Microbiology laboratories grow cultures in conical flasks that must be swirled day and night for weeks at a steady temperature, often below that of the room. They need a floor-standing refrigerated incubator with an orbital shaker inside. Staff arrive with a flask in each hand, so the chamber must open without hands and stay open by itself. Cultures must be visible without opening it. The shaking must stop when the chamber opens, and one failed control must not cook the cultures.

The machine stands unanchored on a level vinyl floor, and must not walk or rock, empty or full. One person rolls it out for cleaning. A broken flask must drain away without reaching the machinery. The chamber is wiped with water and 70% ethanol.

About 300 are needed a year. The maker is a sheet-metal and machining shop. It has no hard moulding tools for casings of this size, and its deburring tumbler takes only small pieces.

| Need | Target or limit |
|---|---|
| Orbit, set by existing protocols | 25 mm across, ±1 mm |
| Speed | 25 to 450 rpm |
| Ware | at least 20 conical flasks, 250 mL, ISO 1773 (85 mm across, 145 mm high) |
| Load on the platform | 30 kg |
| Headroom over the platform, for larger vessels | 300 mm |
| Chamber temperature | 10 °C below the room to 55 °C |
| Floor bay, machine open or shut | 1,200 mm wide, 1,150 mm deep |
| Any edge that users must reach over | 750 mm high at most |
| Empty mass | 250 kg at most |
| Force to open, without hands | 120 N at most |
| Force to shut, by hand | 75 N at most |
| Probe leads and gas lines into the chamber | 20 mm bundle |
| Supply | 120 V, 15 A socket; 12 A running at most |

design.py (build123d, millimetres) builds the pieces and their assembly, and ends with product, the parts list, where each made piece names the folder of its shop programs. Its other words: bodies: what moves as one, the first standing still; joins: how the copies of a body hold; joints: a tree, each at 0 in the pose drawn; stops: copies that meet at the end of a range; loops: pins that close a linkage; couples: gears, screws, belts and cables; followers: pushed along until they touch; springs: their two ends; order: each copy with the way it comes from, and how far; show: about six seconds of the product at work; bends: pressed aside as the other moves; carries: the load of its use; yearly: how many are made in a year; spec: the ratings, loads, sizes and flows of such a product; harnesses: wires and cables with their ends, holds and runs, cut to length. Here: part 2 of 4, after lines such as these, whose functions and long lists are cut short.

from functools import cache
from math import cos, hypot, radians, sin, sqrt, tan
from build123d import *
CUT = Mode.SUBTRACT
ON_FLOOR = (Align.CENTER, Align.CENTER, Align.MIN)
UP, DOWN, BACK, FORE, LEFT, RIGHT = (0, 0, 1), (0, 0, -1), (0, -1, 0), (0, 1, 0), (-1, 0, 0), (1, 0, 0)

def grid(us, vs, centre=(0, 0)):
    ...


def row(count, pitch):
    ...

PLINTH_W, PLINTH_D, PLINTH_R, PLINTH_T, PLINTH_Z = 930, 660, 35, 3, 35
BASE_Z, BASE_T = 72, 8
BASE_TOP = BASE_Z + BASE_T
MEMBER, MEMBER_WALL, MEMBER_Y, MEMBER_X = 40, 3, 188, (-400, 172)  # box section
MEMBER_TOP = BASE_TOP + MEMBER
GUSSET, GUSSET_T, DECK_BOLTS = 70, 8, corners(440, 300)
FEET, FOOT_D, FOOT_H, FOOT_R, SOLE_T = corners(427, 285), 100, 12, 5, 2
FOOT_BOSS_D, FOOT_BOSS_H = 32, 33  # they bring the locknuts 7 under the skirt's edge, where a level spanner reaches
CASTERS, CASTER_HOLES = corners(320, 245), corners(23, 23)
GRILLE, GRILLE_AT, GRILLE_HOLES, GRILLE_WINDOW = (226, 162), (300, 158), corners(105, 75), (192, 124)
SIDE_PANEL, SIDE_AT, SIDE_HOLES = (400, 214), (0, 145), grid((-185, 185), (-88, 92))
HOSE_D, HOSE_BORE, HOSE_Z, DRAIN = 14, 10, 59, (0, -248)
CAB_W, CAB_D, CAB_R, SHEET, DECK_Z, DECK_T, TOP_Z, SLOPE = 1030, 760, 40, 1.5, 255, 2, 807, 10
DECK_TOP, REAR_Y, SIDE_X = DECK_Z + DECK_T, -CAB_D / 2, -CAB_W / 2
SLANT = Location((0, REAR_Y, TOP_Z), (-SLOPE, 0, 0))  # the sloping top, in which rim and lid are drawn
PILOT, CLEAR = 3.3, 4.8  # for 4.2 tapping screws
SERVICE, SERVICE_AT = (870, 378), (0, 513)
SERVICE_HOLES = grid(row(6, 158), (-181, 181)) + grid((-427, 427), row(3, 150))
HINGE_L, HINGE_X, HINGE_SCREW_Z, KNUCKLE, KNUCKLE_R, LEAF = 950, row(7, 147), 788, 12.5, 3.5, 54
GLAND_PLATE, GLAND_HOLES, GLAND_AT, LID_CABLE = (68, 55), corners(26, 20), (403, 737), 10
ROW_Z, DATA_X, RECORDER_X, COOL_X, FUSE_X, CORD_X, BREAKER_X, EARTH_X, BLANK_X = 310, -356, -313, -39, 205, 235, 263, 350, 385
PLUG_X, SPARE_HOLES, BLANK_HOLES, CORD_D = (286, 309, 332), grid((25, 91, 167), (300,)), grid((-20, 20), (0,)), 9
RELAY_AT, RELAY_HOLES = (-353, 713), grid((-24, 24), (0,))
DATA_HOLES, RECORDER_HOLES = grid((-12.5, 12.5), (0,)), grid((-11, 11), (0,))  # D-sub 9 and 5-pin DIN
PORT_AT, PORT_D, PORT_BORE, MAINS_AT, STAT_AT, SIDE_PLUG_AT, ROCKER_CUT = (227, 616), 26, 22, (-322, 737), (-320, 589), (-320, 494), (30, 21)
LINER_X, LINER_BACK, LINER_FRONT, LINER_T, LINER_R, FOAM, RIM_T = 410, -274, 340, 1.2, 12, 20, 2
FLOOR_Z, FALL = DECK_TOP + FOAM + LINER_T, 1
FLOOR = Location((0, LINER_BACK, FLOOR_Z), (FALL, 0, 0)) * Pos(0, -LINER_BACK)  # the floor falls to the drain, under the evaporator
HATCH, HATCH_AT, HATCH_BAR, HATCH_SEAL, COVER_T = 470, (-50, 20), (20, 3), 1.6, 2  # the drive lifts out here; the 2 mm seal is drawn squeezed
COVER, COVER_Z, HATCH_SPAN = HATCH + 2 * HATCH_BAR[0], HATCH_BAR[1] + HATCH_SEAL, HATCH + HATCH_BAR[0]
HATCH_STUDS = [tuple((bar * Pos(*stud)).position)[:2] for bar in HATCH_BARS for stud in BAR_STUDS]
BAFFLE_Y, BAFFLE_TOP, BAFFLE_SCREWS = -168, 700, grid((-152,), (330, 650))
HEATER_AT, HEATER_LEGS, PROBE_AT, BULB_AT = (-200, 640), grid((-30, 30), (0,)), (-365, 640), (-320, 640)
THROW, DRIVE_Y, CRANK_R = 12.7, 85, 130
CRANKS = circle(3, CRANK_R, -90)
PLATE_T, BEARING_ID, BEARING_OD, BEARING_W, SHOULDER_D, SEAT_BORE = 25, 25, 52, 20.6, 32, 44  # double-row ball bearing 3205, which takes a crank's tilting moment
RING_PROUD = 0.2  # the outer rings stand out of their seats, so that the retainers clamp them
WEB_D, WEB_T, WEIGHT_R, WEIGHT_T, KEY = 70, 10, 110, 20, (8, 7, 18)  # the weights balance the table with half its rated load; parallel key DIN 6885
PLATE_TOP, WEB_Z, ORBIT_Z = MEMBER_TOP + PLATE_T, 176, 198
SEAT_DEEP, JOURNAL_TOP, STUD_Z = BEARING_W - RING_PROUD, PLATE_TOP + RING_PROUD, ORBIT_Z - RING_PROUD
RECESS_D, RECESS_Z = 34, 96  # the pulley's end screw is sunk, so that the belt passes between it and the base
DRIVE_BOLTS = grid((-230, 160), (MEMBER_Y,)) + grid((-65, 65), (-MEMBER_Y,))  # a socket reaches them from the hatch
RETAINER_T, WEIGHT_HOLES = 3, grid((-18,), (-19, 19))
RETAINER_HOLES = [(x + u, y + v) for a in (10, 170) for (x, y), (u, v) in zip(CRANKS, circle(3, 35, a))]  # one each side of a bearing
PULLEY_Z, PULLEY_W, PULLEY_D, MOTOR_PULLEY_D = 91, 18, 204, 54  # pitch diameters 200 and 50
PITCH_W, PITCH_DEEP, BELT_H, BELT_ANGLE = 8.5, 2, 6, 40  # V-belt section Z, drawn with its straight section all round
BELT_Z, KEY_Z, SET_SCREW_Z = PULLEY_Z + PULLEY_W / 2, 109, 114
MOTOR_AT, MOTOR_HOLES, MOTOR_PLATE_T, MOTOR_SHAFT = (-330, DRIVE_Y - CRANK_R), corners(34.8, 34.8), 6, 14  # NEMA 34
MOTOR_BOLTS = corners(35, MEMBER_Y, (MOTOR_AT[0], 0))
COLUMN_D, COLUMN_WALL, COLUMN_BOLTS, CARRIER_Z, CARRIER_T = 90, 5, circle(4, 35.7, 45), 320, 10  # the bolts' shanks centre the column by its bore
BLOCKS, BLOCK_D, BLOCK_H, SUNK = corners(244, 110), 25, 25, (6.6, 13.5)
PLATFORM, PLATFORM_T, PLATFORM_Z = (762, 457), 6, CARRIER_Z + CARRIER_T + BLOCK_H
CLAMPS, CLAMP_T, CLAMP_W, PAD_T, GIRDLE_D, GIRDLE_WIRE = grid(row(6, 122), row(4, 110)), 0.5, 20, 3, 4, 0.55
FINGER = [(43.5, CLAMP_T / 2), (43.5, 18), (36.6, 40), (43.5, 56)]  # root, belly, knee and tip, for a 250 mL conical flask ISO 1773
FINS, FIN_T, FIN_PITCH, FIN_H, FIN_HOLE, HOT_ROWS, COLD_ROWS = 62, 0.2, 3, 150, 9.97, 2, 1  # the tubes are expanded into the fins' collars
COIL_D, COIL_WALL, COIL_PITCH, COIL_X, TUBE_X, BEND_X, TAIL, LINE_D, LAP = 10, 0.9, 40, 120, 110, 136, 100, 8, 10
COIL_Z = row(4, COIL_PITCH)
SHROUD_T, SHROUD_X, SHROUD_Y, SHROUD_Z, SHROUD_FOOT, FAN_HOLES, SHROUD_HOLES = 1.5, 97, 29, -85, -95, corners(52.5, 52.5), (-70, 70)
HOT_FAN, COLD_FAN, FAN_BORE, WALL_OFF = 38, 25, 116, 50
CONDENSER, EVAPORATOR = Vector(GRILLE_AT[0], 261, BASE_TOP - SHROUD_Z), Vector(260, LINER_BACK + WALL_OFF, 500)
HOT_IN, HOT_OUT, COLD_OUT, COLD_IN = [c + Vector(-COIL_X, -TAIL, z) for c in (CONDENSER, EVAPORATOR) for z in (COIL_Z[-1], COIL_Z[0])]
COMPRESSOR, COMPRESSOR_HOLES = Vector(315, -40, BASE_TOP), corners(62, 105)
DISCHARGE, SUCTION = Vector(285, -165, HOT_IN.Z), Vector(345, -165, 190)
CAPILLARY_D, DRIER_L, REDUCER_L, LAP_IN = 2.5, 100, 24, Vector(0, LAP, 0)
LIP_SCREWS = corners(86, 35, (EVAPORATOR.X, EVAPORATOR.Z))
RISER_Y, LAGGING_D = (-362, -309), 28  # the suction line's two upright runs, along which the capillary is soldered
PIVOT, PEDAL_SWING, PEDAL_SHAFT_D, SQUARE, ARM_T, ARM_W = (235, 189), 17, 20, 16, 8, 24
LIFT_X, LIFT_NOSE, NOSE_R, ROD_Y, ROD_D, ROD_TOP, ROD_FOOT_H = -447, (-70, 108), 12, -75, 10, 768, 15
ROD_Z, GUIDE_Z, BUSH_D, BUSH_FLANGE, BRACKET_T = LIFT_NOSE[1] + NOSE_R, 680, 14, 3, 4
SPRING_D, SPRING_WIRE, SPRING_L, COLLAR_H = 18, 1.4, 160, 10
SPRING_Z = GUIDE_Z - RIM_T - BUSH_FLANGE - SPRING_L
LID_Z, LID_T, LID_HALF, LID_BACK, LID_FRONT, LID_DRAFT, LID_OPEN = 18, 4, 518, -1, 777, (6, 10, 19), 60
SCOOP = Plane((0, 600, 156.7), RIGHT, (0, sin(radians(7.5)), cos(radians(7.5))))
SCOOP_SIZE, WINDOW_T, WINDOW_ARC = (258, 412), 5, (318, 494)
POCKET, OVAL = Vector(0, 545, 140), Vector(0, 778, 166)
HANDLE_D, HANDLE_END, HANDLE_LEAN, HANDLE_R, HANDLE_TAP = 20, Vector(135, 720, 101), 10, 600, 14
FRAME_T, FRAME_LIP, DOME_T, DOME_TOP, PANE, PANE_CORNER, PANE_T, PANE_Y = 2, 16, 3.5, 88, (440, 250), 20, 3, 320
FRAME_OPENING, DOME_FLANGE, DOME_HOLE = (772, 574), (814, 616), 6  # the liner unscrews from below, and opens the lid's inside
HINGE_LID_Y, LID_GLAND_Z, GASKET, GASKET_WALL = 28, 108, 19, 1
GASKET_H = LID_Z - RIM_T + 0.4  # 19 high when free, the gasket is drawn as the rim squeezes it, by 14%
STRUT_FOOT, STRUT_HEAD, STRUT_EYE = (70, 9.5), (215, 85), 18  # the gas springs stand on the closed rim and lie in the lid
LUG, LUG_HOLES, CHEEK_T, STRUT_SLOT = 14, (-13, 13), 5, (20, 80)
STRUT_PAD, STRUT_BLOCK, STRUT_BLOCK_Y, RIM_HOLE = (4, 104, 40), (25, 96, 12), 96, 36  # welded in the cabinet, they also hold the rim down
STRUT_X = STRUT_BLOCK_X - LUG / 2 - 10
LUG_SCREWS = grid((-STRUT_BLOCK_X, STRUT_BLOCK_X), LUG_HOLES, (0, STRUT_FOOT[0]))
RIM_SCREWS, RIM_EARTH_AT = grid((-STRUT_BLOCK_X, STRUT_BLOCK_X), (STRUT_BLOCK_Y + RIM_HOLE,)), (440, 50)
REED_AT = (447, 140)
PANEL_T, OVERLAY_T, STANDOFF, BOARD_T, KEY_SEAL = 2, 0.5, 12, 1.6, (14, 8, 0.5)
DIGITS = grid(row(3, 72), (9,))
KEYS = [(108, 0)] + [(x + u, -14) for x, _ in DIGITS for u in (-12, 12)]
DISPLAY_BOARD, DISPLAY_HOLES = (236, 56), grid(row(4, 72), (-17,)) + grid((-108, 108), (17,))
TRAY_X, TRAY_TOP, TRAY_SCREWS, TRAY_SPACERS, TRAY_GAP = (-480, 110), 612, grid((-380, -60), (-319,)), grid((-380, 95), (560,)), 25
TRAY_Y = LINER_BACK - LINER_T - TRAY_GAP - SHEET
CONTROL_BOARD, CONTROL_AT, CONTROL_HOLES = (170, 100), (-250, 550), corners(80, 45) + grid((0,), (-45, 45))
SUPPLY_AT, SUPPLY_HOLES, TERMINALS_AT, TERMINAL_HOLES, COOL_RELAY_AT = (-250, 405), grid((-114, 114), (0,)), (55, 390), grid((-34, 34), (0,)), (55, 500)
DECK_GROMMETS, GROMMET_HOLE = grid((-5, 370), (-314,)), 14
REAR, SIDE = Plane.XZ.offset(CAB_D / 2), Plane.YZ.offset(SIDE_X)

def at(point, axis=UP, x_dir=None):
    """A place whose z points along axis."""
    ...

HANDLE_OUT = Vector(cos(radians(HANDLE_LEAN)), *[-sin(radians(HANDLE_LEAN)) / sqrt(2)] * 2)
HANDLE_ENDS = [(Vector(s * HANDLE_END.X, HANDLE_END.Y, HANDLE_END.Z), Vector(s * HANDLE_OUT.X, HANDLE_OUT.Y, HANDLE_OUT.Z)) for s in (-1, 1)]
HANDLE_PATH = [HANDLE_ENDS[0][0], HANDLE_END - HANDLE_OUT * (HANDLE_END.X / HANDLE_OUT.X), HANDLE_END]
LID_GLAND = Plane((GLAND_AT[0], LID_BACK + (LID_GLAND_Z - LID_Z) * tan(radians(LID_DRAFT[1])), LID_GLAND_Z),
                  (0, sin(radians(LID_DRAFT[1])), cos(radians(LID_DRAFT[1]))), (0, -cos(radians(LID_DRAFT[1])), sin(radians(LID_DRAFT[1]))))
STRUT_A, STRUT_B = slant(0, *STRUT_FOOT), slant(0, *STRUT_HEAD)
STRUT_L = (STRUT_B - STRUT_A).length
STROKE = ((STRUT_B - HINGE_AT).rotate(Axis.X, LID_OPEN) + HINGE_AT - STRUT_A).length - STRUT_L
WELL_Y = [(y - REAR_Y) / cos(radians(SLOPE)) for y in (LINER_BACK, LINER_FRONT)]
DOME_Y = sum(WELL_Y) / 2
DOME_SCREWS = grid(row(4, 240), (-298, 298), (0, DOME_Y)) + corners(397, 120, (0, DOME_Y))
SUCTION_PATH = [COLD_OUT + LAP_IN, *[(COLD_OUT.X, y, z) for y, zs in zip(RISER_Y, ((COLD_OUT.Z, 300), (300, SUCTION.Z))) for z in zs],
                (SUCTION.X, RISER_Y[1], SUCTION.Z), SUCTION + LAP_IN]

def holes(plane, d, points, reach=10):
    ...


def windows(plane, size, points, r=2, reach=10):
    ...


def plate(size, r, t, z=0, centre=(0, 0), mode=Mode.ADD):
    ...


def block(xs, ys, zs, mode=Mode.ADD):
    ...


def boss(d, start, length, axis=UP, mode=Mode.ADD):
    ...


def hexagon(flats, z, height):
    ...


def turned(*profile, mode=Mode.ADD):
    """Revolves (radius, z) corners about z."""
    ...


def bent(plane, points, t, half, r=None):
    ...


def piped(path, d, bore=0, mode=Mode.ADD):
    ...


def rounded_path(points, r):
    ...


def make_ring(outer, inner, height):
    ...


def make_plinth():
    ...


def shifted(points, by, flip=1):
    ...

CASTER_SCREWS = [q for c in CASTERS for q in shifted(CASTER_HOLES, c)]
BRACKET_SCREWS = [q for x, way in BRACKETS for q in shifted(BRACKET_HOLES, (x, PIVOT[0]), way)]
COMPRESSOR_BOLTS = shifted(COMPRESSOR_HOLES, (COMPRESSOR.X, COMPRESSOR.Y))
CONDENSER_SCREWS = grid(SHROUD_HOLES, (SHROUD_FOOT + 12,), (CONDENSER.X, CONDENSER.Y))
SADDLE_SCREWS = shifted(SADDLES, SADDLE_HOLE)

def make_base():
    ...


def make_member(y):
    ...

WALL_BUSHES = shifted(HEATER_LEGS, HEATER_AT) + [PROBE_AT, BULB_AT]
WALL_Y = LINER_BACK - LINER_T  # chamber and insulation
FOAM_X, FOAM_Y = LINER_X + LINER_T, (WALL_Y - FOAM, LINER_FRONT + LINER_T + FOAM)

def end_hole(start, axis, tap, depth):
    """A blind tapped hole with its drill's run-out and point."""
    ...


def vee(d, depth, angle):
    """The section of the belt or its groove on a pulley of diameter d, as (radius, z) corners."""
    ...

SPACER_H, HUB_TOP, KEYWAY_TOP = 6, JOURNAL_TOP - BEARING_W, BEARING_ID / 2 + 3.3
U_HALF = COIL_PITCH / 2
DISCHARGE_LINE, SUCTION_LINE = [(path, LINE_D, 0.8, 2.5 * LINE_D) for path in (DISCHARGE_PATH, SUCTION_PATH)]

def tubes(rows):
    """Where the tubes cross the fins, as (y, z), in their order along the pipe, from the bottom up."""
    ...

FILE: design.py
def make_rod_guide():
    x = SIDE_X + SHEET + RIM_T / 2 - LIFT_X
    with BuildPart() as p:
        bent(Plane.XZ, [(x, -40), (x, -RIM_T / 2), (12, -RIM_T / 2)], RIM_T, 20)
        holes(Plane.XY, BUSH_D, [(0, 0)])
    return p.part


# Lid. Each body is drawn at an inset: 0 for the outside, the wall for the forming tool.

def frustum(half, back, front, z, drafts, r, inset):
    height = 300
    (x, dx), (b, db), (f, df) = [(inset / cos(radians(a)) - z * tan(radians(a)), height * tan(radians(a))) for a in drafts]
    w, d = 2 * (half - x), front - f - back - b
    with BuildPart() as p:
        add(Solid.make_wedge(w, height, d, dx, df, w - dx, d - db, Plane((-w / 2, front - f, 0), RIGHT, BACK)))
        fillet([e for e in p.edges() if 1 < e.center().Z < height - 1], r - inset)
    return p.part


def tier(walls, crest, along, across, r, inset):
    """Drafted walls under a top that is arched both ways."""
    axis = Axis((0, 0, crest[1] - across), FORE)
    with BuildPart() as top:
        with BuildSketch(Plane.YZ):
            with Locations((crest[0], crest[1] - along)):
                Circle(along - inset)
            with Locations((385, 150)):
                Rectangle(900, 400, mode=Mode.INTERSECT)
        revolve(axis=axis, revolution_arc=32)
    with BuildPart() as p:
        add(frustum(*walls, inset))
        add(top.part.rotate(axis, -16), mode=Mode.INTERSECT)
        fillet([e for e in p.edges() if e.bounding_box().min.Z > 60], r - inset)
    return p.part


def oval_cone(plane, size, levels, draft, inset):
    with BuildPart() as p:
        for z in levels:
            with BuildSketch(plane.offset(z)):
                Ellipse(*(a + z * tan(radians(draft)) + inset / cos(radians(draft)) for a in size))
        loft(ruled=True)
    return p.part


def scoop(inset):
    with BuildPart() as p:
        add(oval_cone(SCOOP, SCOOP_SIZE, (-70, 90), 38, inset))
        with BuildSketch(Plane(SCOOP.origin, SCOOP.y_dir, RIGHT)) as floor:
            knee = 95 - 0.27 * inset
            Polygon((-600, -inset), (knee, -inset), (knee + 200, -inset - 115), (-600, -inset - 115), align=None)
            fillet(floor.vertices().sort_by_distance((knee, 0))[0], 200 - inset)
        extrude(amount=400, both=True, mode=CUT)
        fillet(p.edges(Select.NEW), 3 + inset)
    return p.part


def panel_pocket(inset):
    with BuildPart() as p:
        add(oval_cone(Plane(POCKET), (172, 48), (-inset, 50), 35, inset))
        fillet(p.faces().sort_by(Axis.Z)[0].edges(), 6 + inset)
    return p.part


def handle_recess(inset):
    with BuildPart() as p:
        with BuildSketch(Plane(OVAL, RIGHT, FORE)):
            Ellipse(226 + inset, 126 + inset)
            split(bisect_by=Plane.XZ)
        revolve(axis=Axis(OVAL, RIGHT))
        with BuildPart(mode=CUT) as cheeks:
            with BuildSketch(Plane.YZ.offset(90)):
                Polygon((600, 0), (768, 0), (730, 114), (600, 146), align=None)
                offset(amount=-inset, kind=Kind.INTERSECTION)
            extrude(amount=210)
            split(bisect_by=Plane(HANDLE_END, z_dir=HANDLE_OUT).offset(inset))
            fillet([e for e in cheeks.edges() if e.center().X < 250 and e.center().Y > 620 and e.center().Z > 20], 10 - inset)
            mirror(about=Plane.YZ)
        fillet(p.edges(Select.NEW), 4 + inset)
    return p.part


@cache
def lid_body(inset):
    with BuildPart() as p:
        add(tier((LID_HALF, LID_BACK, LID_FRONT, LID_Z, LID_DRAFT, 45), (300, 197), 3000, 7000, 20, inset))
        add(tier((400, 46, 400, 190, (10, 12, 10), 40), (110, 202), 2300, 2400, 10, inset))  # step
        fillet(p.edges(Select.NEW), 6 + inset)
        add(tier((428, 76, 690, 190, (14, 14, 10), 45), (110, 244), 2300, 2400, 20, inset))  # crown
        fillet(p.edges(Select.NEW), 6 + inset)
        for hollow, r in ((scoop, 10), (panel_pocket, 9), (handle_recess, 10)):
            add(hollow(inset), mode=CUT)
            fillet(p.edges(Select.NEW), r - inset)
    return p.part


def crescent(margin):
    """The window's outline on the scoop's floor, drawn in by margin."""
    with BuildSketch(SCOOP) as s:
        Ellipse(*(a - margin for a in SCOOP_SIZE))
        with Locations((0, WINDOW_ARC[0])):
            Circle(WINDOW_ARC[1] + margin, mode=CUT)
        fillet(s.vertices().group_by(Axis.Y)[-1], 4)
    return s.sketch


PANEL_OPENING, OPENING_MARGIN, PANE_OPENING, PANE_R = (232, 48), 20, [a - 30 for a in PANE], 15


def make_lid_shell():
    with BuildPart() as p:
        add(lid_body(0))
        add(lid_body(LID_T), mode=CUT)
        split(bisect_by=Plane.XY.offset(LID_Z + 1))
        extrude(crescent(OPENING_MARGIN), 10, dir=UP, both=True, mode=CUT)
        windows(Plane(POCKET), PANEL_OPENING, [(0, 0)], 6, 6)
        holes(LID_GLAND, 38, [(0, 0)])
        holes(LID_GLAND, CLEAR, GLAND_HOLES)
        for end, out in HANDLE_ENDS:
            holes(Plane(end, z_dir=out), 6.6, [(0, 0)], 6)
    return p.part


def make_window():
    with BuildPart() as p:
        extrude(crescent(5), WINDOW_T, dir=SCOOP.z_dir)
    return p.part


def make_handle():
    with BuildPart() as p:
        piped(rounded_path(HANDLE_PATH, HANDLE_R), HANDLE_D)
        for end, out in HANDLE_ENDS:
            end_hole(end, -out, 6, HANDLE_TAP)
    return p.part


DOME_Z = LID_Z - DOME_T  # the lid's inner skin


@cache
def dome_body(inset):
    with BuildPart() as p:
        add(frustum(380, 139, 702, DOME_Z, (15, 15, 40), 50, inset))
        split(bisect_by=Plane.XY.offset(DOME_TOP - inset), keep=Keep.BOTTOM)
        fillet(p.edges().group_by(Axis.Z)[-1], 20 - inset)
        block((-480, 480), (45, 790), (-10, DOME_Z + DOME_T - inset))
        fillet(p.edges(Select.NEW), 8 + inset)
    return p.part


def make_lid_liner():
    with BuildPart() as p:
        add(dome_body(0))
        add(dome_body(DOME_T), mode=CUT)
        with Locations((0, DOME_Y)):
            Box(*DOME_FLANGE, 3 * DOME_TOP, mode=Mode.INTERSECT)
        holes(Plane.XY.offset(DOME_Z), DOME_HOLE, DOME_SCREWS)
        windows(Plane.XY.offset(DOME_TOP), PANE_OPENING, [(0, PANE_Y)], PANE_R)
    return p.part


def make_pane():
    with BuildPart() as p:
        plate(PANE, PANE_CORNER, PANE_T)
    return p.part


def make_lid_frame():
    def lip(edge, way, draft):
        """A lip that follows the shell's wall, from its tip to its root."""
        inward = lambda z: (LID_T + FRAME_T / 2) / cos(radians(draft)) + (z - LID_Z) * tan(radians(draft))
        return [(edge + way * inward(z), z) for z in (LID_Z + FRAME_LIP, LID_Z + FRAME_T / 2)]

    face = Plane.XY.offset(LID_Z)
    with BuildPart() as p:
        bent(Plane.XZ.offset(-388), lip(-LID_HALF, 1, LID_DRAFT[0]) + lip(LID_HALF, -1, LID_DRAFT[0])[::-1], FRAME_T, 328)
        bent(Plane.YZ, lip(LID_BACK, 1, LID_DRAFT[1]) + lip(LID_FRONT, -1, LID_DRAFT[2])[::-1], FRAME_T, 460)
        windows(face, FRAME_OPENING, [(0, DOME_Y)], 30)
        windows(face, STRUT_SLOT, grid((-STRUT_X, STRUT_X), (STRUT_FOOT[0] + STRUT_SLOT[1] / 2 - 1,)))
        holes(face, 8.7, grid(HINGE_X, (HINGE_LID_Y,)))
        holes(face, PILOT, DOME_SCREWS)
    return p.part


LUG_TAP = STRUT_FOOT[1] - RIM_T - LUG / 2
BLOCK_HOLES = grid((0,), LUG_HOLES, (0, STRUT_FOOT[0] - STRUT_BLOCK_Y))


def make_lug():
    with BuildPart() as p:
        Box(LUG, 40, LUG)
        holes(Plane.YZ, 6, [(0, LUG_TAP)])
        holes(Plane.XY, 5, grid((0,), LUG_HOLES))
    return p.part


def make_strut_cheek():
    (y, z), foot = STRUT_HEAD, LID_Z + FRAME_T
    with BuildPart() as p:
        with BuildSketch(Plane.YZ) as s:
            Polygon((64, foot), (y + 35, foot), (y + 12, z + 13), (y - 12, z + 13), (64, foot + 12), align=None)
            fillet(s.vertices().group_by(Axis.Y)[-1], 10)
        extrude(amount=CHEEK_T / 2, both=True)
        holes(Plane.YZ, 6, [STRUT_HEAD])
    return p.part


def make_strut_pad():
    with BuildPart() as p:
        Box(*STRUT_PAD)
    return p.part


def make_strut_block():
    with BuildPart() as p:
        Box(*STRUT_BLOCK)
        holes(Plane.XY, 5.5, BLOCK_HOLES)
        holes(Plane.XY, 5, [(0, RIM_HOLE)])
    return p.part


def make_overlay(t=OVERLAY_T):
    with BuildPart() as p:
        with BuildSketch():
            Ellipse(166, 42)
        extrude(amount=t)
        holes(Plane.XY, 9, KEYS)
    return p.part


def make_key_seal():
    return make_ring(*KEY_SEAL)


def make_key_panel():
    with BuildPart() as p:
        add(make_overlay(PANEL_T))
        windows(Plane.XY, (50, 18), DIGITS, 1)
        holes(Plane.XY, 4.2, DISPLAY_HOLES)
    return p.part


# Bought parts. Panel parts have their seat at z = 0 and point out along z.

HEADS = {"ISO4762": (1.6, 1), "ISO7380": (1.75, 0.55), "ISO7045": (1.95, 0.77), "TAPPING": (1.9, 0.83), "ISO7379": (2.17, 0.9)}  # across and high, in diameters
NUTS = {"ISO4032 M4": (4, 7, 3.2), "ISO10511 M4": (4, 7, 5), "ISO4032 M6": (6, 10, 5.2), "ISO4032 M12": (12, 18, 10.8), "ISO4035 M10x1": (10, 16, 5),
        "ISO4035 M12": (12, 18, 6), "ISO4035 M12x1": (12, 18, 6), "gland locknut M20x1.5": (20, 24, 5)}
WASHERS = {"ISO7089 M6": (12, 6.4, 1.6), "ISO7089 M8": (16, 8.4, 1.6), "ISO7093 M8 washer": (24, 8.4, 2), "ISO7093 M10 washer": (30, 10.5, 2.5),
           "DIN6798 M4 toothed lock washer": (8, 4.3, 0.5), "DIN6798 M8 toothed lock washer": (15, 8.4, 0.8), "STANDOFF M3x12": (4.2, 3, STANDOFF)}


@cache
def make_fixing(name):
    if name in WASHERS:
        return make_ring(*WASHERS[name])
    with BuildPart() as p:
        if name in NUTS:
            d, flats, high = NUTS[name]
            hexagon(flats, 0, high)
            holes(Plane.XY, d, [(0, 0)], high)
        elif name == "CLINCH M6":
            turned((3, -0.9), (4.35, -0.9), (4.35, 0), (5.5, 0), (5.5, 4), (3, 4))
        elif name == "STUD M4x12":
            boss(4, (0, 0, 0), 12)
        else:
            kind, size = name.split()
            d, length = map(float, size.lstrip("M").split("x"))
            boss(d, (0, 0, 0), length, DOWN)
            if kind == "ISO4017":
                hexagon({8: 13, 10: 16}[d], 0, 0.65 * d)
            elif kind == "ISO10642":
                turned((0, 0), (1.12 * d, 0), (d / 2, -0.62 * d), (0, -0.62 * d))
            elif kind in HEADS:
                across, high = (k * d for k in HEADS[kind])
                boss(across, (0, 0, 0), high)
                fillet(p.edges().group_by(Axis.Z)[-1], high * (0.1 if kind == "ISO4762" else 0.6))
    return p.part


def make_shoulder_screw():
    with BuildPart() as p:
        turned((0, 5.5), (6.5, 5.5), (6.5, 0), (4, 0), (4, -20), (3, -20), (3, -31), (0, -31))
        with BuildSketch(Plane.XY.offset(5.5)):
            RegularPolygon(2, 6, major_radius=False)
        extrude(amount=-3, mode=CUT)
    return p.part


CASTER_WHEEL = (14, 0, -42)


def make_caster():
    with BuildPart() as p:
        plate((60, 60), 6, -2.5)
        holes(Plane.XY, 6.6, CASTER_HOLES)
        boss(44, (0, 0, 0), 14, DOWN)
        for y in (-13, 11):
            block((-8, 22), (y, y + 2), (-50, -10))
        boss(8, Vector(CASTER_WHEEL) - (0, 13, 0), 26, FORE)
    return p.part


MOTOR_Z = MEMBER_TOP + MOTOR_PLATE_T


def make_motor():
    with BuildPart() as p:
        plate((86, 86), 6, 10)
        boss(80, (0, 0, 0), 95)
        boss(73, (0, 0, 0), 2, DOWN)
        holes(Plane.XY, 5.5, MOTOR_HOLES)
        holes(Plane.XY, MOTOR_SHAFT + 0.1, [(0, 0)], 60)
    return p.part


def make_belt():
    big, small, span = PULLEY_D / 2, MOTOR_PULLEY_D / 2, -MOTOR_AT[0]
    c, s = (big - small) / span, sqrt(1 - ((big - small) / span) ** 2)
    with BuildPart() as p:
        with BuildLine():
            ThreePointArc((-big * c, -big * s), (big, 0), (-big * c, big * s))
            Line((-big * c, big * s), (-span - small * c, small * s))
            ThreePointArc((-span - small * c, small * s), (-span - small, 0), (-span - small * c, -small * s))
            Line((-span - small * c, -small * s), (-big * c, -big * s))
        with BuildSketch(Plane((0, 0, 0), (-c, -s, 0), (-s, c, 0))):
            Polygon(*vee(PULLEY_D, BELT_H, BELT_ANGLE), align=None)
        sweep()
    return p.part


def make_key():
    with BuildPart() as p:
        with BuildSketch(Plane.YZ.offset(BEARING_ID / 2 - 4)), Locations((0, KEY_Z)):
            SlotOverall(KEY[2], KEY[0], rotation=90)
        extrude(amount=KEY[1])
    return p.part


def make_flask():
    with BuildPart() as p:
        for wall, mode in ((0, Mode.ADD), (1.6, CUT)):
            with BuildSketch(Plane.XZ) as s:
                Polygon((0, wall), (46.5 - 1.3 * wall, wall), (17 - wall, 110), (17 - wall, 145), (0, 145), align=None)
                fillet(s.vertices().sort_by(Axis.X)[-1], 13 - wall)
            revolve(axis=Axis.Z, mode=mode)
    return p.part


def make_collar():
    with BuildPart() as p:
        add(make_ring(20, ROD_D + 0.02, COLLAR_H))
        boss(5, (0, 0, COLLAR_H / 2), 10, BACK, CUT)
    return p.part


def make_girdle():
    r, z = FINGER[2]
    with BuildPart() as p:
        with BuildSketch(Plane.XZ), Locations((hypot(r + 0.55, CLAMP_W / 2) + GIRDLE_D / 2, z + CLAMP_T / 2)):
            Circle(GIRDLE_D / 2)
            Circle(GIRDLE_D / 2 - GIRDLE_WIRE, mode=CUT)
        revolve(axis=Axis.Z, revolution_arc=356)
    return p.part


def make_stopper():
    with BuildPart() as p:
        Cone(10, 13, 25, align=ON_FLOOR)
        fillet(p.edges().group_by(Axis.Z)[-1], 1)
    return p.part


def make_fan(deep):
    with BuildPart() as p:
        plate((120, 120), 6, deep)
        holes(Plane.XY, 115, [(0, 0)], deep)
        holes(Plane.XY, 4.5, FAN_HOLES, deep)
        boss(44, (0, 0, 1), deep - 1)
        with Locations((0, 0, deep - 1.5)), PolarLocations(39, 4):
            Box(40, 5, 3)
        with Locations((0, 0, deep / 2 - 1.5)), PolarLocations(37, 7):
            Box(34, 22, 1.5, rotation=(35, 0, 0))
    return p.part


def make_compressor():
    with BuildPart() as p:
        with BuildSketch(Plane.XY.offset(12)):
            RectangleRounded(150, 190, 70)
        extrude(amount=156)
        fillet(p.edges().filter_by(Plane.XY), 32)
        plate((150, 236), 12, 3, 10)
        for x, y in COMPRESSOR_HOLES:
            boss(24, (x, y, 0), 18)  # rubber mount round a steel sleeve
        holes(Plane.XY, 6.6, COMPRESSOR_HOLES, 20)
        block((-30, 30), (-120, -80), (35, 80))  # start relay and overload
        boss(LINE_D, (60, 20, 120), 60, RIGHT)  # process tube, with its capped access valve behind the side panel
        boss(13, (105, 20, 120), 22, RIGHT)
        for stub in (DISCHARGE, SUCTION):
            boss(COIL_D, stub - COMPRESSOR, 75, FORE)
            boss(COIL_D - 2 * COIL_WALL, stub - COMPRESSOR, 25, FORE, CUT)
    return p.part


def make_air_filter():
    with BuildPart() as p:
        plate([a - 0.4 for a in GRILLE_WINDOW], 2, CONDENSER.Y + HOT_ROWS * COIL_PITCH - U_HALF - PLINTH_D / 2)
    return p.part


def make_drier():
    with BuildPart() as p:
        turned((3, -LAP), (LINE_D / 2, -LAP), (LINE_D / 2, 14), (9.5, 24), (9.5, 76), (3, 88), (3, DRIER_L),
               (CAPILLARY_D / 2 + 0.05, DRIER_L), (CAPILLARY_D / 2 + 0.05, 84), (3, 80))
    return p.part


def make_lagging():
    """It covers all that is cold, from the rear foam to the compressor, and is the lines' grommet in the deck."""
    inlet = Vector(COLD_IN.X, FOAM_Y[0], COLD_IN.Z)
    path = rounded_path([(COLD_OUT.X, FOAM_Y[0], COLD_OUT.Z), *SUCTION_PATH[1:]], SUCTION_LINE[-1])
    with BuildPart() as p:
        piped(path, LAGGING_D)
        boss(LAGGING_D - 2, inlet, inlet.Y - RISER_Y[0], BACK)
        piped(path, LINE_D + 2 * CAPILLARY_D + 0.4, mode=CUT)
        boss(COIL_D, inlet, inlet.Y - RISER_Y[0], BACK, CUT)
    return p.part


def make_deck_seal():
    with BuildPart() as p:
        block((-17, 17), (-67, 0), (0, 2))
        holes(Plane.XY, LAGGING_D, [(0, 0)])
    return p.part


def wall_bush(x=0, d=12):
    boss(d + 6, (x, 0, 0), 4)
    boss(d, (x, 0, 0), 14, DOWN)


HEATER_DEEP = 26


def make_heater():
    (a, _), (b, _) = HEATER_LEGS
    with BuildPart() as p:
        piped(rounded_path([(a, 0, 0), (a, 0, 50), (a, 280, 50), (b, 280, 50), (b, 0, 50), (b, 0, 0)], 22), 8)
        for x in (a, b):
            boss(22, (x, 35, 50), 210, FORE)  # fins
            wall_bush(x)
            boss(7, (x, 0, 0), HEATER_DEEP, DOWN)
        tabs(-HEATER_DEEP, HEATER_LEGS)
    return p.part


def make_sensor(reach):
    with BuildPart() as p:
        wall_bush()
        if reach:
            boss(6, (0, 0, 0), reach)
    return p.part


def make_bulb():
    with BuildPart() as p:
        wall_bush()
        boss(6, (0, 0, 16), 100, DOWN)
    return p.part


def tabs(z, points):
    """6.3 mm blade terminals on a back face."""
    for x, y in points:
        block((x - 3.15, x + 3.15), (y - 0.4, y + 0.4), (z, z - 9))


BODY_DEEP, SWITCH_DEEP, TABS, FUSE_TABS = 32, 18, grid((0,), (-7, 7)), grid((0,), (-3.5, 3.5))


def make_thermostat():
    with BuildPart() as p:
        tabs(-BODY_DEEP, TABS)
        block((-14, 14), (-20, 20), (-BODY_DEEP, 0))
        boss(10, (0, 0, 0), 9)
        boss(6, (0, 0, 0), TRAY_X[0] - SIDE_X)
        block((-0.5, 0.5), (-3, 3), (TRAY_X[0] - SIDE_X - 2, 50), CUT)
    return p.part


def make_rocker_frame():
    w, h = ROCKER_CUT[0] / 2 - 0.1, ROCKER_CUT[1] / 2 - 0.1
    with BuildPart() as p:
        plate((34, 25), 2, 2.5)
        block((-w, w), (-h, h), (-SWITCH_DEEP, 0))
        tabs(-SWITCH_DEEP, TABS)
        with BuildSketch(Plane.XZ):
            Polygon((-w, -8), (w, -8), (w + 0.5, -SHEET - 0.1), (-w - 0.5, -SHEET - 0.1), align=None)  # snap wings
        extrude(amount=4, both=True)
        block((-13.2, 13.2), (-8.7, 8.7), (-9, 3), CUT)
        boss(2, (0, -9, 0), 18, FORE)
    return p.part


def make_rocker():
    with BuildPart() as p:
        with BuildSketch(Plane.XZ):
            Polygon((-12, -1), (0, -4), (12, -4), (11, 7), (0, 4), (-12, 3), align=None)
            Circle(1.05, mode=CUT)
        extrude(amount=8.5, both=True)
    return p.part


def make_plug():
    with BuildPart() as p:
        turned((0, 1.6), (5, 1.3), (8, 0.5), (8, 0), (6.45, 0), (6.45, -SHEET - 0.1), (6.85, -SHEET - 0.5), (6, -6), (5.6, -6), (6, -SHEET), (6, 0.6), (0, 1.1))
        with Locations((0, 0, -4)), PolarLocations(0, 4, angular_range=180):
            Box(16, 1.5, 8, mode=CUT)
    return p.part


def make_grommet(bore, sheet):
    with BuildPart() as p:
        r = GROMMET_HOLE / 2
        turned((bore / 2, 2), (r + 2.5, 2), (r + 2.5, 0), (r, 0), (r, -sheet), (r + 0.7, -sheet), (r - 0.5, -sheet - 3), (bore / 2, -sheet - 3))
    return p.part


def make_gland():
    with BuildPart() as p:
        hexagon(24, 0, 5)
        turned((0, -9), (10, -9), (10, 7), (11.5, 7), (11.5, 20), (10, 25), (7, 28), (0, 28))
        hexagon(24, 8, 9)
        holes(Plane.XY, LID_CABLE, [(0, 0)], 30)
    return p.part


CORD_PATH, CORD_R = [(0, 0, -9), (0, 0, 58), (0, -48, 58)], 38


def make_cord_gland():
    path = rounded_path(CORD_PATH, CORD_R)
    with BuildPart() as p:
        hexagon(24, 0, 5)
        turned((0, -9), (10, -9), (10, 12), (8, 19), (0, 19))
        piped(path, 14)
        for k in range(9):
            boss(19 - k / 3, path @ (0.32 + k / 13), 4, path % (0.34 + k / 13))  # spiral guard
        piped(path, CORD_D, mode=CUT)
    return p.part


def make_fuse_holder():
    with BuildPart() as p:
        turned((0, 11), (6, 11), (6.5, 3), (7.5, 3), (7.5, 0), (6, 0), (6, -12), (5.5, -12), (5.5, -BODY_DEEP), (0, -BODY_DEEP))
        tabs(-BODY_DEEP, FUSE_TABS)
    return p.part


def make_breaker():
    with BuildPart() as p:
        block((-7, 7), (-15, 15), (-BODY_DEEP, 0))
        tabs(-BODY_DEEP, TABS)
        boss(10, (0, 0, 0), 8)
        boss(6, (0, 0, 0), 11)
    return p.part


def make_socket(screws, data):
    with BuildPart() as p:
        plate((31, 12.5) if data else (29, 19), 3, -3)
        holes(Plane.XY, 3, screws)
        if data:
            plate((17, 9), 2, 16, -9)
            plate((14, 6), 1.5, 5, 2, mode=CUT)
        else:
            boss(14.6, (0, 0, -15), 16.5)
            boss(12.4, (0, 0, -6), 8, mode=CUT)
    return p.part


def make_module(size, screws, below, above, bladed=False):
    """A cased unit with a fixing ear at each end, and shrouded screw terminals or 6.3 mm blades in its lower and upper faces."""
    x, y, z = size
    with BuildPart() as p:
        block((-x / 2, x / 2), (-y / 2, y / 2), (0, z))
        plate((2 * screws[1][0] + 10, min(y, 30)), 2, 4)
        holes(Plane.XY, 4.5, screws)
        for side, ways in ((-1, below), (1, above)):
            for u in ways:
                if bladed:
                    block((u - 3.15, u + 3.15), (0, side * (y / 2 + 9)), (z / 2 - 0.4, z / 2 + 0.4))
                else:
                    boss(3, (u, side * y / 2, z / 2), 6, (0, -side, 0), CUT)
                    boss(4, (u, side * (y / 2 - 4), z), 3, DOWN, CUT)
    return p.part


SUPPLY = ((215, 115, 30), SUPPLY_HOLES, (50, 60, 70), (30, 40, 85, 95))
TERMINALS = ((56, 40, 22), TERMINAL_HOLES, row(8, 6.5), ())
RELAY = ((36, 44, 23), RELAY_HOLES, (-9, 9), (-9, 9))
TIE_H = 5


def make_tie_mount():
    with BuildPart() as p:
        plate((19, 19), 2, 1.5)
        block((-3, 3), (-4, 4), (0, TIE_H))
        block((-2, 2), (-5, 5), (1.5, 3.5), CUT)
    return p.part


def make_tray_spacer():
    with BuildPart() as p:
        hexagon(8, 0, TRAY_GAP)
        holes(Plane.XY, 4, [(0, 0)], TRAY_GAP)
    return p.part


def make_sounder():
    with BuildPart() as p:
        boss(23, (0, 0, 0), 10, DOWN)
        holes(Plane.XY, 4, [(0, 0)], 5)
    return p.part


def knuckles(first):
    return [(x, 0, 0) for x in row(round(HINGE_L / KNUCKLE), KNUCKLE)[first::2]]


def make_leaf(first, screw_at):
    """One leaf of the piano hinge about the x axis."""
    with BuildPart() as p:
        block((-HINGE_L / 2, HINGE_L / 2), (KNUCKLE_R + 0.5, LEAF), (KNUCKLE_R - SHEET, KNUCKLE_R))
        with BuildSketch(Plane.YZ) as s:
            Circle(KNUCKLE_R)
            with Locations((3, KNUCKLE_R - SHEET / 2)):
                Rectangle(6, SHEET)
        with Locations(*knuckles(first)):
            add(extrude(amount=KNUCKLE / 2 - 0.25, both=True, mode=Mode.PRIVATE))
        boss(3.2 + 0.2 * first, (-HINGE_L / 2, 0, 0), HINGE_L, RIGHT, CUT if first else Mode.ADD)
        holes(Plane.XY, 6.6, grid(HINGE_X, (screw_at,)))
    return p.part

def strut_eye(z, way):
    boss(14, (-STRUT_EYE / 2, 0, z), STRUT_EYE, RIGHT)
    boss(9, (0, 0, z), 16, (0, 0, way))
    boss(8.1, (-STRUT_EYE / 2, 0, z), STRUT_EYE, RIGHT, CUT)


GUIDE_END = 56  # from the lower eye to the inside of the rod's guide


def make_strut_rod():
    with BuildPart() as p:
        boss(8, (0, 0, 10), GUIDE_END + STROKE - 9)
        boss(14.9, (0, 0, GUIDE_END + STROKE), 8)
        strut_eye(0, 1)
    return p.part


def make_strut_tube():
    with BuildPart() as p:
        turned((4.05, GUIDE_END - 12), (9, GUIDE_END - 12), (9, STRUT_L - 15), (0, STRUT_L - 15), (0, STRUT_L - 25), (7.5, STRUT_L - 25), (7.5, GUIDE_END), (4.05, GUIDE_END))
        strut_eye(STRUT_L, -1)
    return p.part


def make_gasket():
    size = 2 * LINER_X + GASKET + 4, WELL_Y[1] - WELL_Y[0] + GASKET + 4
    with BuildPart() as p:
        with BuildSketch(Plane.XY.offset(LID_Z - GASKET_H / 2)) as loop, Locations((0, sum(WELL_Y) / 2)):
            RectangleRounded(*size, 25)
        path = loop.sketch.wire()
        with BuildSketch(Plane(path @ 0, z_dir=path % 0, x_dir=UP)) as s:
            Rectangle(GASKET_H, GASKET)
            fillet(s.vertices().group_by(Axis.X)[0], 7)
            offset(amount=-GASKET_WALL, mode=CUT)
        sweep(s.sketch, path)
    return p.part


HOSE_LOOP = [(-22, -388, 40), (-80, -411, 14), (-145, -390, 8), (-212, -316, 8), (-270, -190, 8)]


def make_hose():
    top = (FLOOR * Pos(*DRAIN, -38)).position
    knee = (top.X, top.Y + (top.Z - HOSE_Z) * tan(radians(FALL)), HOSE_Z)
    with BuildPart() as p:
        with BuildLine() as line:
            run = FilletPolyline(top, knee, (DRAIN[0], -PLINTH_D / 2 - 5, HOSE_Z), radius=45)
            for point in HOSE_LOOP:
                run = TangentArc(run @ 1, point, tangent=run % 1)
        piped(line.wire(), HOSE_D, HOSE_BORE)
    return p.part


MAINS_PLUG = Vector(400, -740, 11)
CORD_LOOP = [[250, -480, 60], [170, -570, 6], [-300, -520, 6], [-390, -585, 6], [-300, -650, 6], [310, -650, 6]]  # 2 m lie on the floor


def make_mains_plug():
    with BuildPart() as p:
        plate((30, 40), 7, 22, -11, (0, -20))
        for x in (-6.35, 6.35):
            block((x - 0.75, x + 0.75), (-57, -40), (-7, -0.7))  # NEMA 5-15
        boss(4.8, (0, -40, 7), 21, BACK)
    return p.part


def make_key_switch():
    with BuildPart() as p:
        block((-3, 3), (-3, 3), (0, 3.5))
        boss(3.6, (0, 0, 1), 3, mode=CUT)
    return p.part


def make_key_cap():
    with BuildPart() as p:
        turned((0, 1.3), (1.75, 1.3), (1.75, 6), (4.2, 6), (4.2, 13.5), (3.5, 14.2), (0, 14.2))
    return p.part


# Places

def on(place, points, z=0):
    return [Location(place) * Pos(u, v, z) for u, v in points]


def under(place, points, z=0):
    return [Location(place) * Location((u, v, z), (180, 0, 0)) for u, v in points]


ORIGIN = Location()
BACK_AT = lambda x, z=ROW_Z, out=0: Location(REAR) * Pos(x, z, out)
SIDE_OF = lambda point, x=SIDE_X: at((x, *point), LEFT, BACK)
TRAY_FACE, WALL_FACE, CHAMBER_FACE = Plane.XZ.offset(-TRAY_Y), Plane.XZ.offset(-WALL_Y), Plane.XZ.offset(-LINER_BACK)
GRILLES = [at((GRILLE_AT[0], s * PLINTH_D / 2, GRILLE_AT[1]), (0, s, 0), RIGHT) for s in (-1, 1)]
SIDE_COVER = SIDE_OF(SIDE_AT, -PLINTH_W / 2)
SIDE_COVERS = [SIDE_COVER, Rot(0, 0, 180) * SIDE_COVER]  # the second, over the compressor
GLAND_PLATES = [BACK_AT(*GLAND_AT), SLANT * Location(LID_GLAND)]
AXLES = [Pos(x, y + DRIVE_Y) for x, y in CRANKS]
STUDS = [a * Pos(THROW, 0) for a in AXLES]
TABLE = Pos(THROW, DRIVE_Y)
LOWER_SEATS, UPPER_SEATS = Pos(0, DRIVE_Y, PLATE_TOP), TABLE * Location((0, 0, ORBIT_Z), (0, 180, 0))
RETAINERS = [seats * Pos(0, 0, RING_PROUD) for seats in (LOWER_SEATS, UPPER_SEATS)]
BEARINGS = [a * Pos(0, 0, JOURNAL_TOP - BEARING_W) for a in AXLES] + [a * Pos(0, 0, STUD_Z) for a in STUDS]
SHAFT_ENDS = [a * at((0, 0, z), DOWN) for a, z in zip(AXLES, (RECESS_Z, HUB_TOP, HUB_TOP))] + [a * Pos(0, 0, STUD_Z + BEARING_W) for a in STUDS]
MOTOR = Pos(*MOTOR_AT)
COILS = [Pos(CONDENSER), Pos(EVAPORATOR)]
FANS = [c * at(Vector(way) * SHROUD_Y, way, RIGHT) for c, way in zip(COILS, (BACK, FORE))]
TAILS = [c * Pos(0, 0, z) for c in COILS for z in (COIL_Z[-1], COIL_Z[0])]
PASSES = [[Vector(0, *q) for q in tubes(rows)] for rows in (HOT_ROWS, COLD_ROWS)]
RETURN_BENDS, HAIRPINS = [[c * at((a + b) / 2, b - a, RIGHT) for c, run in zip(COILS, PASSES) for a, b in zip(run[k::2], run[k + 1::2])] for k in (0, 1)]
PEDAL_ENDS = [at((x, *PIVOT), way) for x, way in ((LIFT_X - ARM_T / 2, LEFT), (ARM_T / 2, RIGHT))]
PLATFORM_TOP = PLATFORM_Z + PLATFORM_T
CLAMP_PLACES = on(TABLE, CLAMPS, PLATFORM_TOP)
CROSSED = [q * Location((0, 0, CLAMP_T), (0, 0, 90)) for q in CLAMP_PLACES]  # two strips make a clamp
CLAMP_TOPS = [q * Pos(0, 0, 2 * CLAMP_T) for q in CLAMP_PLACES]
FLASKS = [21, 4]  # the clamps that are loaded, opposite each other
STRUTS = [at(STRUT_A + Vector(x, 0, 0), STRUT_B - STRUT_A, RIGHT) for x in (-STRUT_X, STRUT_X)]
STRUT_PINS = [at(end + Vector(s * (STRUT_X - 10), 0, 0), (-s, 0, 0)) for end in (STRUT_A, STRUT_B) for s in (-1, 1)]
HANDLE_SEATS = [SLANT * at(end + out * LID_T, out) for end, out in HANDLE_ENDS]
KEY_PANEL = SLANT * Location(POCKET, (0, 0, 180))
DISPLAY_TOP = PANEL_T - STANDOFF
CONTROL = Location(TRAY_FACE) * Pos(*CONTROL_AT, STANDOFF - SHEET)
RELAYS = [BACK_AT(*RELAY_AT, -SHEET) * Rot(0, 180, 0), Location(TRAY_FACE) * Pos(*COOL_RELAY_AT)]
ROCKERS = [SIDE_OF(MAINS_AT) * Rot(0, 0, 90), BACK_AT(COOL_X)]
SUPPLY_PLACE, TERMINALS_PLACE = on(TRAY_FACE, [SUPPLY_AT, TERMINALS_AT])
THERMOSTAT, HEATER = SIDE_OF(STAT_AT, TRAY_X[0] + SHEET), at((HEATER_AT[0], LINER_BACK, HEATER_AT[1]), FORE, RIGHT)
PROBE, BULB = at((PROBE_AT[0], LINER_BACK, PROBE_AT[1]), FORE), Location(WALL_FACE) * Pos(*BULB_AT)  # the bulb, on its capillary, goes in from behind
REED, BREAKER = SLANT * Pos(*REED_AT, RIM_T), BACK_AT(BREAKER_X, out=-SHEET)
DATA, RECORDER, EARTH_STUD = BACK_AT(DATA_X, out=-SHEET), BACK_AT(RECORDER_X, out=-SHEET), BACK_AT(EARTH_X, out=-SHEET) * Rot(180, 0, 0)
RIM_STUD, SOUNDER = under(SLANT, [RIM_EARTH_AT])[0], BACK_AT(*SPARE_HOLES[0], -SHEET)  # the alarm sounds through a spare hole
TRUNK_Y, TOP_TRUNK_Z, WALL_IN = -350, 720, REAR_Y + SHEET
TIES = {  # what it sticks on, where, outward, along the bundle, and the bundle's radius
    **{name: ("Deck", (x, TRUNK_Y, DECK_TOP), UP, RIGHT, r) for name, x, r in 
       (("t1", 305, 3), ("t2", 185, 3.6), ("t3", 80, 4.5), ("t4", -65, 4.5), ("t5", -200, 3.8), ("t6", -335, 3.3))},
    **{name: ("Deck", (x, y, DECK_Z), DOWN, way, 2.5) for name, x, y, way in
       (("u1", -70, -285, RIGHT), ("u2", -270, -230, RIGHT), ("u3", 70, -270, RIGHT), ("u4", 222, -130, FORE), ("u5", 250, 80, FORE))},
    **{name: ("Cabinet", (x, WALL_IN, z), FORE, RIGHT, 2.5) for name, x, z in
       (("w1", -440, 630), ("w2", -220, TOP_TRUNK_Z), ("w3", 0, TOP_TRUNK_Z), ("w4", 290, TOP_TRUNK_Z))},
    "w5": ("Cabinet", (455, WALL_IN, 540), FORE, UP, 1.5),
    **{name: ("Tray", (x, TRAY_Y, z), BACK, way, r) for name, x, z, way, r in
       (("p1", -400, 370, UP, 3.5), ("p2", -400, 520, UP, 3.5), ("p3", -100, 420, UP, 3.2), ("p4", -20, 590, RIGHT, 5), ("p5", -365, 474, UP, 2))},
}
TAP, STAINLESS = "TAPPING 4.2x9.5", "stainless steel 304"

FIXINGS = {
    "Foot stud": ("ROD M12x80", on(ORIGIN, FEET, SOLE_T + 80)),
    "Foot nut": ("ISO4035 M12", on(ORIGIN, FEET, SOLE_T + FOOT_H)),
    "Foot locknut": ("ISO4032 M12", under(ORIGIN, FEET, BASE_Z - FOOT_BOSS_H)),
    "Caster screw": ("ISO7380 M6x10", under(ORIGIN, CASTER_SCREWS, BASE_Z - 2.5)),
    "Retainer screw": ("ISO7380 M5x12", [q for r in RETAINERS for q in on(r, RETAINER_HOLES, RETAINER_T)]),
    "Weight screw": ("ISO7380 M6x25", [q for a in AXLES for q in on(a, WEIGHT_HOLES, WEB_Z + WEB_T)]),
    "End washer": ("ISO7093 M10 washer", SHAFT_ENDS),
    "End screw": ("ISO7380 M10x20", [q * Pos(0, 0, 2.5) for q in SHAFT_ENDS]),
    "Drive bolt": ("ISO4017 M10x75", on(ORIGIN, DRIVE_BOLTS, PLATE_TOP)),
    "Motor screw": ("ISO4762 M5x16", on(MOTOR, MOTOR_HOLES, MOTOR_Z + 10)),
    "Set screw": ("ISO4026 M5x10", [MOTOR * at((MOTOR_SHAFT / 2 + 10, 0, SET_SCREW_Z), RIGHT), at((LIFT_X, ROD_Y - ROD_D / 2 - 10, SPRING_Z - COLLAR_H / 2), BACK)]),
    "Motor washer": ("ISO7089 M8", on(ORIGIN, MOTOR_BOLTS, MOTOR_Z)),
    "Motor bolt": ("ISO4762 M8x70", on(ORIGIN, MOTOR_BOLTS, MOTOR_Z + 1.6)),
    "Bracket screw": ("ISO4762 M6x12", on(ORIGIN, BRACKET_SCREWS, BASE_TOP + BRACKET_T)),
    "Pedal washer": ("ISO7093 M8 washer", PEDAL_ENDS),
    "Pedal screw": ("ISO7380 M8x16", [q * Pos(0, 0, 2) for q in PEDAL_ENDS]),
    "Compressor bolt": ("ISO4762 M6x25", on(ORIGIN, COMPRESSOR_BOLTS, BASE_TOP + 18)),
    "Condenser screw": ("ISO4762 M6x10", on(ORIGIN, CONDENSER_SCREWS + SADDLE_SCREWS, BASE_TOP + SHROUD_T)),
    "Condenser fan screw": ("TAPPING 4.2x45", on(FANS[0], FAN_HOLES, HOT_FAN)),
    "Fan screw": ("TAPPING 4.2x32", on(FANS[1], FAN_HOLES, COLD_FAN)),
    "Evaporator screw": (TAP, on(WALL_FACE, LIP_SCREWS)),
    "Deck washer": ("DIN6798 M8 toothed lock washer", on(ORIGIN, DECK_BOLTS, DECK_TOP)),  # they also earth the plinth
    "Deck bolt": ("ISO4762 M8x12", on(ORIGIN, DECK_BOLTS, DECK_TOP + 0.8)),
    "Grille screw": ("ISO7045 M4x8", [q for g in GRILLES for q in on(g, GRILLE_HOLES, SHEET)]),
    "Side screw": ("ISO7045 M4x8", [q for c in SIDE_COVERS for q in on(c, SIDE_HOLES, SHEET)]),
    "Panel screw": (TAP, on(BACK_AT(*SERVICE_AT), SERVICE_HOLES, SHEET)),
    "Gland screw": (TAP, on(GLAND_PLATES[0], GLAND_HOLES, SHEET)),
    "Gland nut": ("gland locknut M20x1.5", [g * Rot(180, 0, 0) for g in GLAND_PLATES + [BACK_AT(CORD_X, out=-SHEET)]]),
    "Blank screw": (TAP, on(BACK_AT(BLANK_X), BLANK_HOLES, SHEET)),
    "Socket screw": ("ISO7045 M3x6", on(BACK_AT(DATA_X), DATA_HOLES) + on(BACK_AT(RECORDER_X), RECORDER_HOLES)),
    "Relay screw": ("ISO7045 M4x12", on(BACK_AT(*RELAY_AT), RELAY_HOLES)),
    "Relay nut": ("ISO10511 M4", on(RELAYS[0], RELAY_HOLES, 4)),
    "Earth screw": ("ISO7045 M4x20", [BACK_AT(EARTH_X)]),
    "Rim earth screw": ("ISO7045 M4x16", on(SLANT, [RIM_EARTH_AT], RIM_T)),
    "Earth washer": ("DIN6798 M4 toothed lock washer", [EARTH_STUD, RIM_STUD]),
    "Earth nut": ("ISO4032 M4", [EARTH_STUD * Pos(0, 0, 0.5), RIM_STUD * Pos(0, 0, 0.5), EARTH_STUD * Pos(0, 0, 4.9)]),  # the last holds the cord's ring alone
    "Earth locknut": ("ISO10511 M4", [EARTH_STUD * Pos(0, 0, 10.4), RIM_STUD * Pos(0, 0, 4.9)]),
    "Bush nut": ("ISO4035 M12x1", on(WALL_FACE, WALL_BUSHES[:3]) + under(CHAMBER_FACE, [BULB_AT]) + under(SLANT, [REED_AT]) + under(BACK_AT(FUSE_X), [(0, 0)], -SHEET)),
    "Neck nut": ("ISO4035 M10x1", [SIDE_OF(STAT_AT, TRAY_X[0]), BACK_AT(BREAKER_X)]),
    "Tray nut": ("CLINCH M6", under(ORIGIN, TRAY_SCREWS, DECK_Z)),
    "Tray screw": ("ISO4762 M6x10", on(ORIGIN, TRAY_SCREWS, DECK_TOP + SHEET)),
    "Spacer screw": ("ISO7045 M4x12", under(CHAMBER_FACE, TRAY_SPACERS) + on(TRAY_FACE, TRAY_SPACERS)),
    "Module screw": (TAP, on(TRAY_FACE, shifted(SUPPLY_HOLES, SUPPLY_AT) + shifted(TERMINAL_HOLES, TERMINALS_AT) + shifted(RELAY_HOLES, COOL_RELAY_AT), 4)),
    "Standoff": ("STANDOFF M3x12", on(CONTROL, CONTROL_HOLES, -STANDOFF) + under(KEY_PANEL, DISPLAY_HOLES, PANEL_T)),
    "Board screw": ("ISO7045 M3x6", on(CONTROL, CONTROL_HOLES, BOARD_T) + under(KEY_PANEL, DISPLAY_HOLES, DISPLAY_TOP - BOARD_T)),
    "Baffle screw": (TAP, [at((s * (LINER_X - 0.1 - LINER_T), y, z), (-s, 0, 0)) for s in (-1, 1) for y, z in BAFFLE_SCREWS]),
    "Hatch stud": ("STUD M4x12", on(FLOOR, HATCH_STUDS)),
    "Hatch nut": ("ISO10511 M4", on(FLOOR, HATCH_STUDS, COVER_Z + COVER_T)),
    "Column bolt": ("ISO4762 M8x130", on(TABLE, COLUMN_BOLTS, CARRIER_Z + CARRIER_T)),
    "Block screw": ("ISO4762 M6x20", under(TABLE, BLOCKS, CARRIER_Z)),
    "Platform screw": ("ISO10642 M6x16", on(TABLE, BLOCKS, PLATFORM_TOP)),
    "Clamp screw": ("ISO7380 M5x8", CLAMP_TOPS),
    "Hinge nut": ("CLINCH M6", under(REAR, grid(HINGE_X, (HINGE_SCREW_Z,)), -SHEET - 0.1 - RIM_T) + on(SLANT, grid(HINGE_X, (HINGE_LID_Y,)), LID_Z + FRAME_T)),
    "Hinge washer": ("ISO7089 M6", on(REAR, grid(HINGE_X, (HINGE_SCREW_Z,)), SHEET)),
    "Hinge screw": ("ISO7045 M6x12", on(REAR, grid(HINGE_X, (HINGE_SCREW_Z,)), SHEET + 1.6) + under(SLANT, grid(HINGE_X, (HINGE_LID_Y,)), LID_Z - SHEET)),
    "Lug screw": ("ISO4762 M5x25", under(SLANT, LUG_SCREWS, -STRUT_BLOCK[2])),
    "Lid liner screw": (TAP, under(SLANT, DOME_SCREWS, DOME_Z)),
    "Rim screw": ("ISO7380 M5x12", on(SLANT, RIM_SCREWS, RIM_T)),
    "Handle washer": ("ISO7089 M6", HANDLE_SEATS),
    "Handle screw": ("ISO7380 M6x16", [q * Pos(0, 0, 1.6) for q in HANDLE_SEATS]),
    "Lid gland screw": ("ISO7045 M4x12", on(GLAND_PLATES[1], GLAND_HOLES, SHEET)),
    "Lid gland nut": ("ISO10511 M4", under(GLAND_PLATES[1], GLAND_HOLES, -LID_T)),
}


def fixings(name):
    standard, places = FIXINGS[name]
    return [place * make_fixing(standard) for place in places]


def copies(piece, places):
    return [place * piece for place in places]


if __name__ == "__main__":
    assembly = Compound(children=[
        Pos(0, 0, 0) * make_plinth(),  # Plinth-1
        Pos(0, 0, BASE_Z) * make_base(),  # Base-1
        Pos(0, MEMBER_Y, BASE_TOP + MEMBER / 2) * make_member(MEMBER_Y),  # Front member-1
        Pos(0, -MEMBER_Y, BASE_TOP + MEMBER / 2) * make_member(-MEMBER_Y),  # Rear member-1
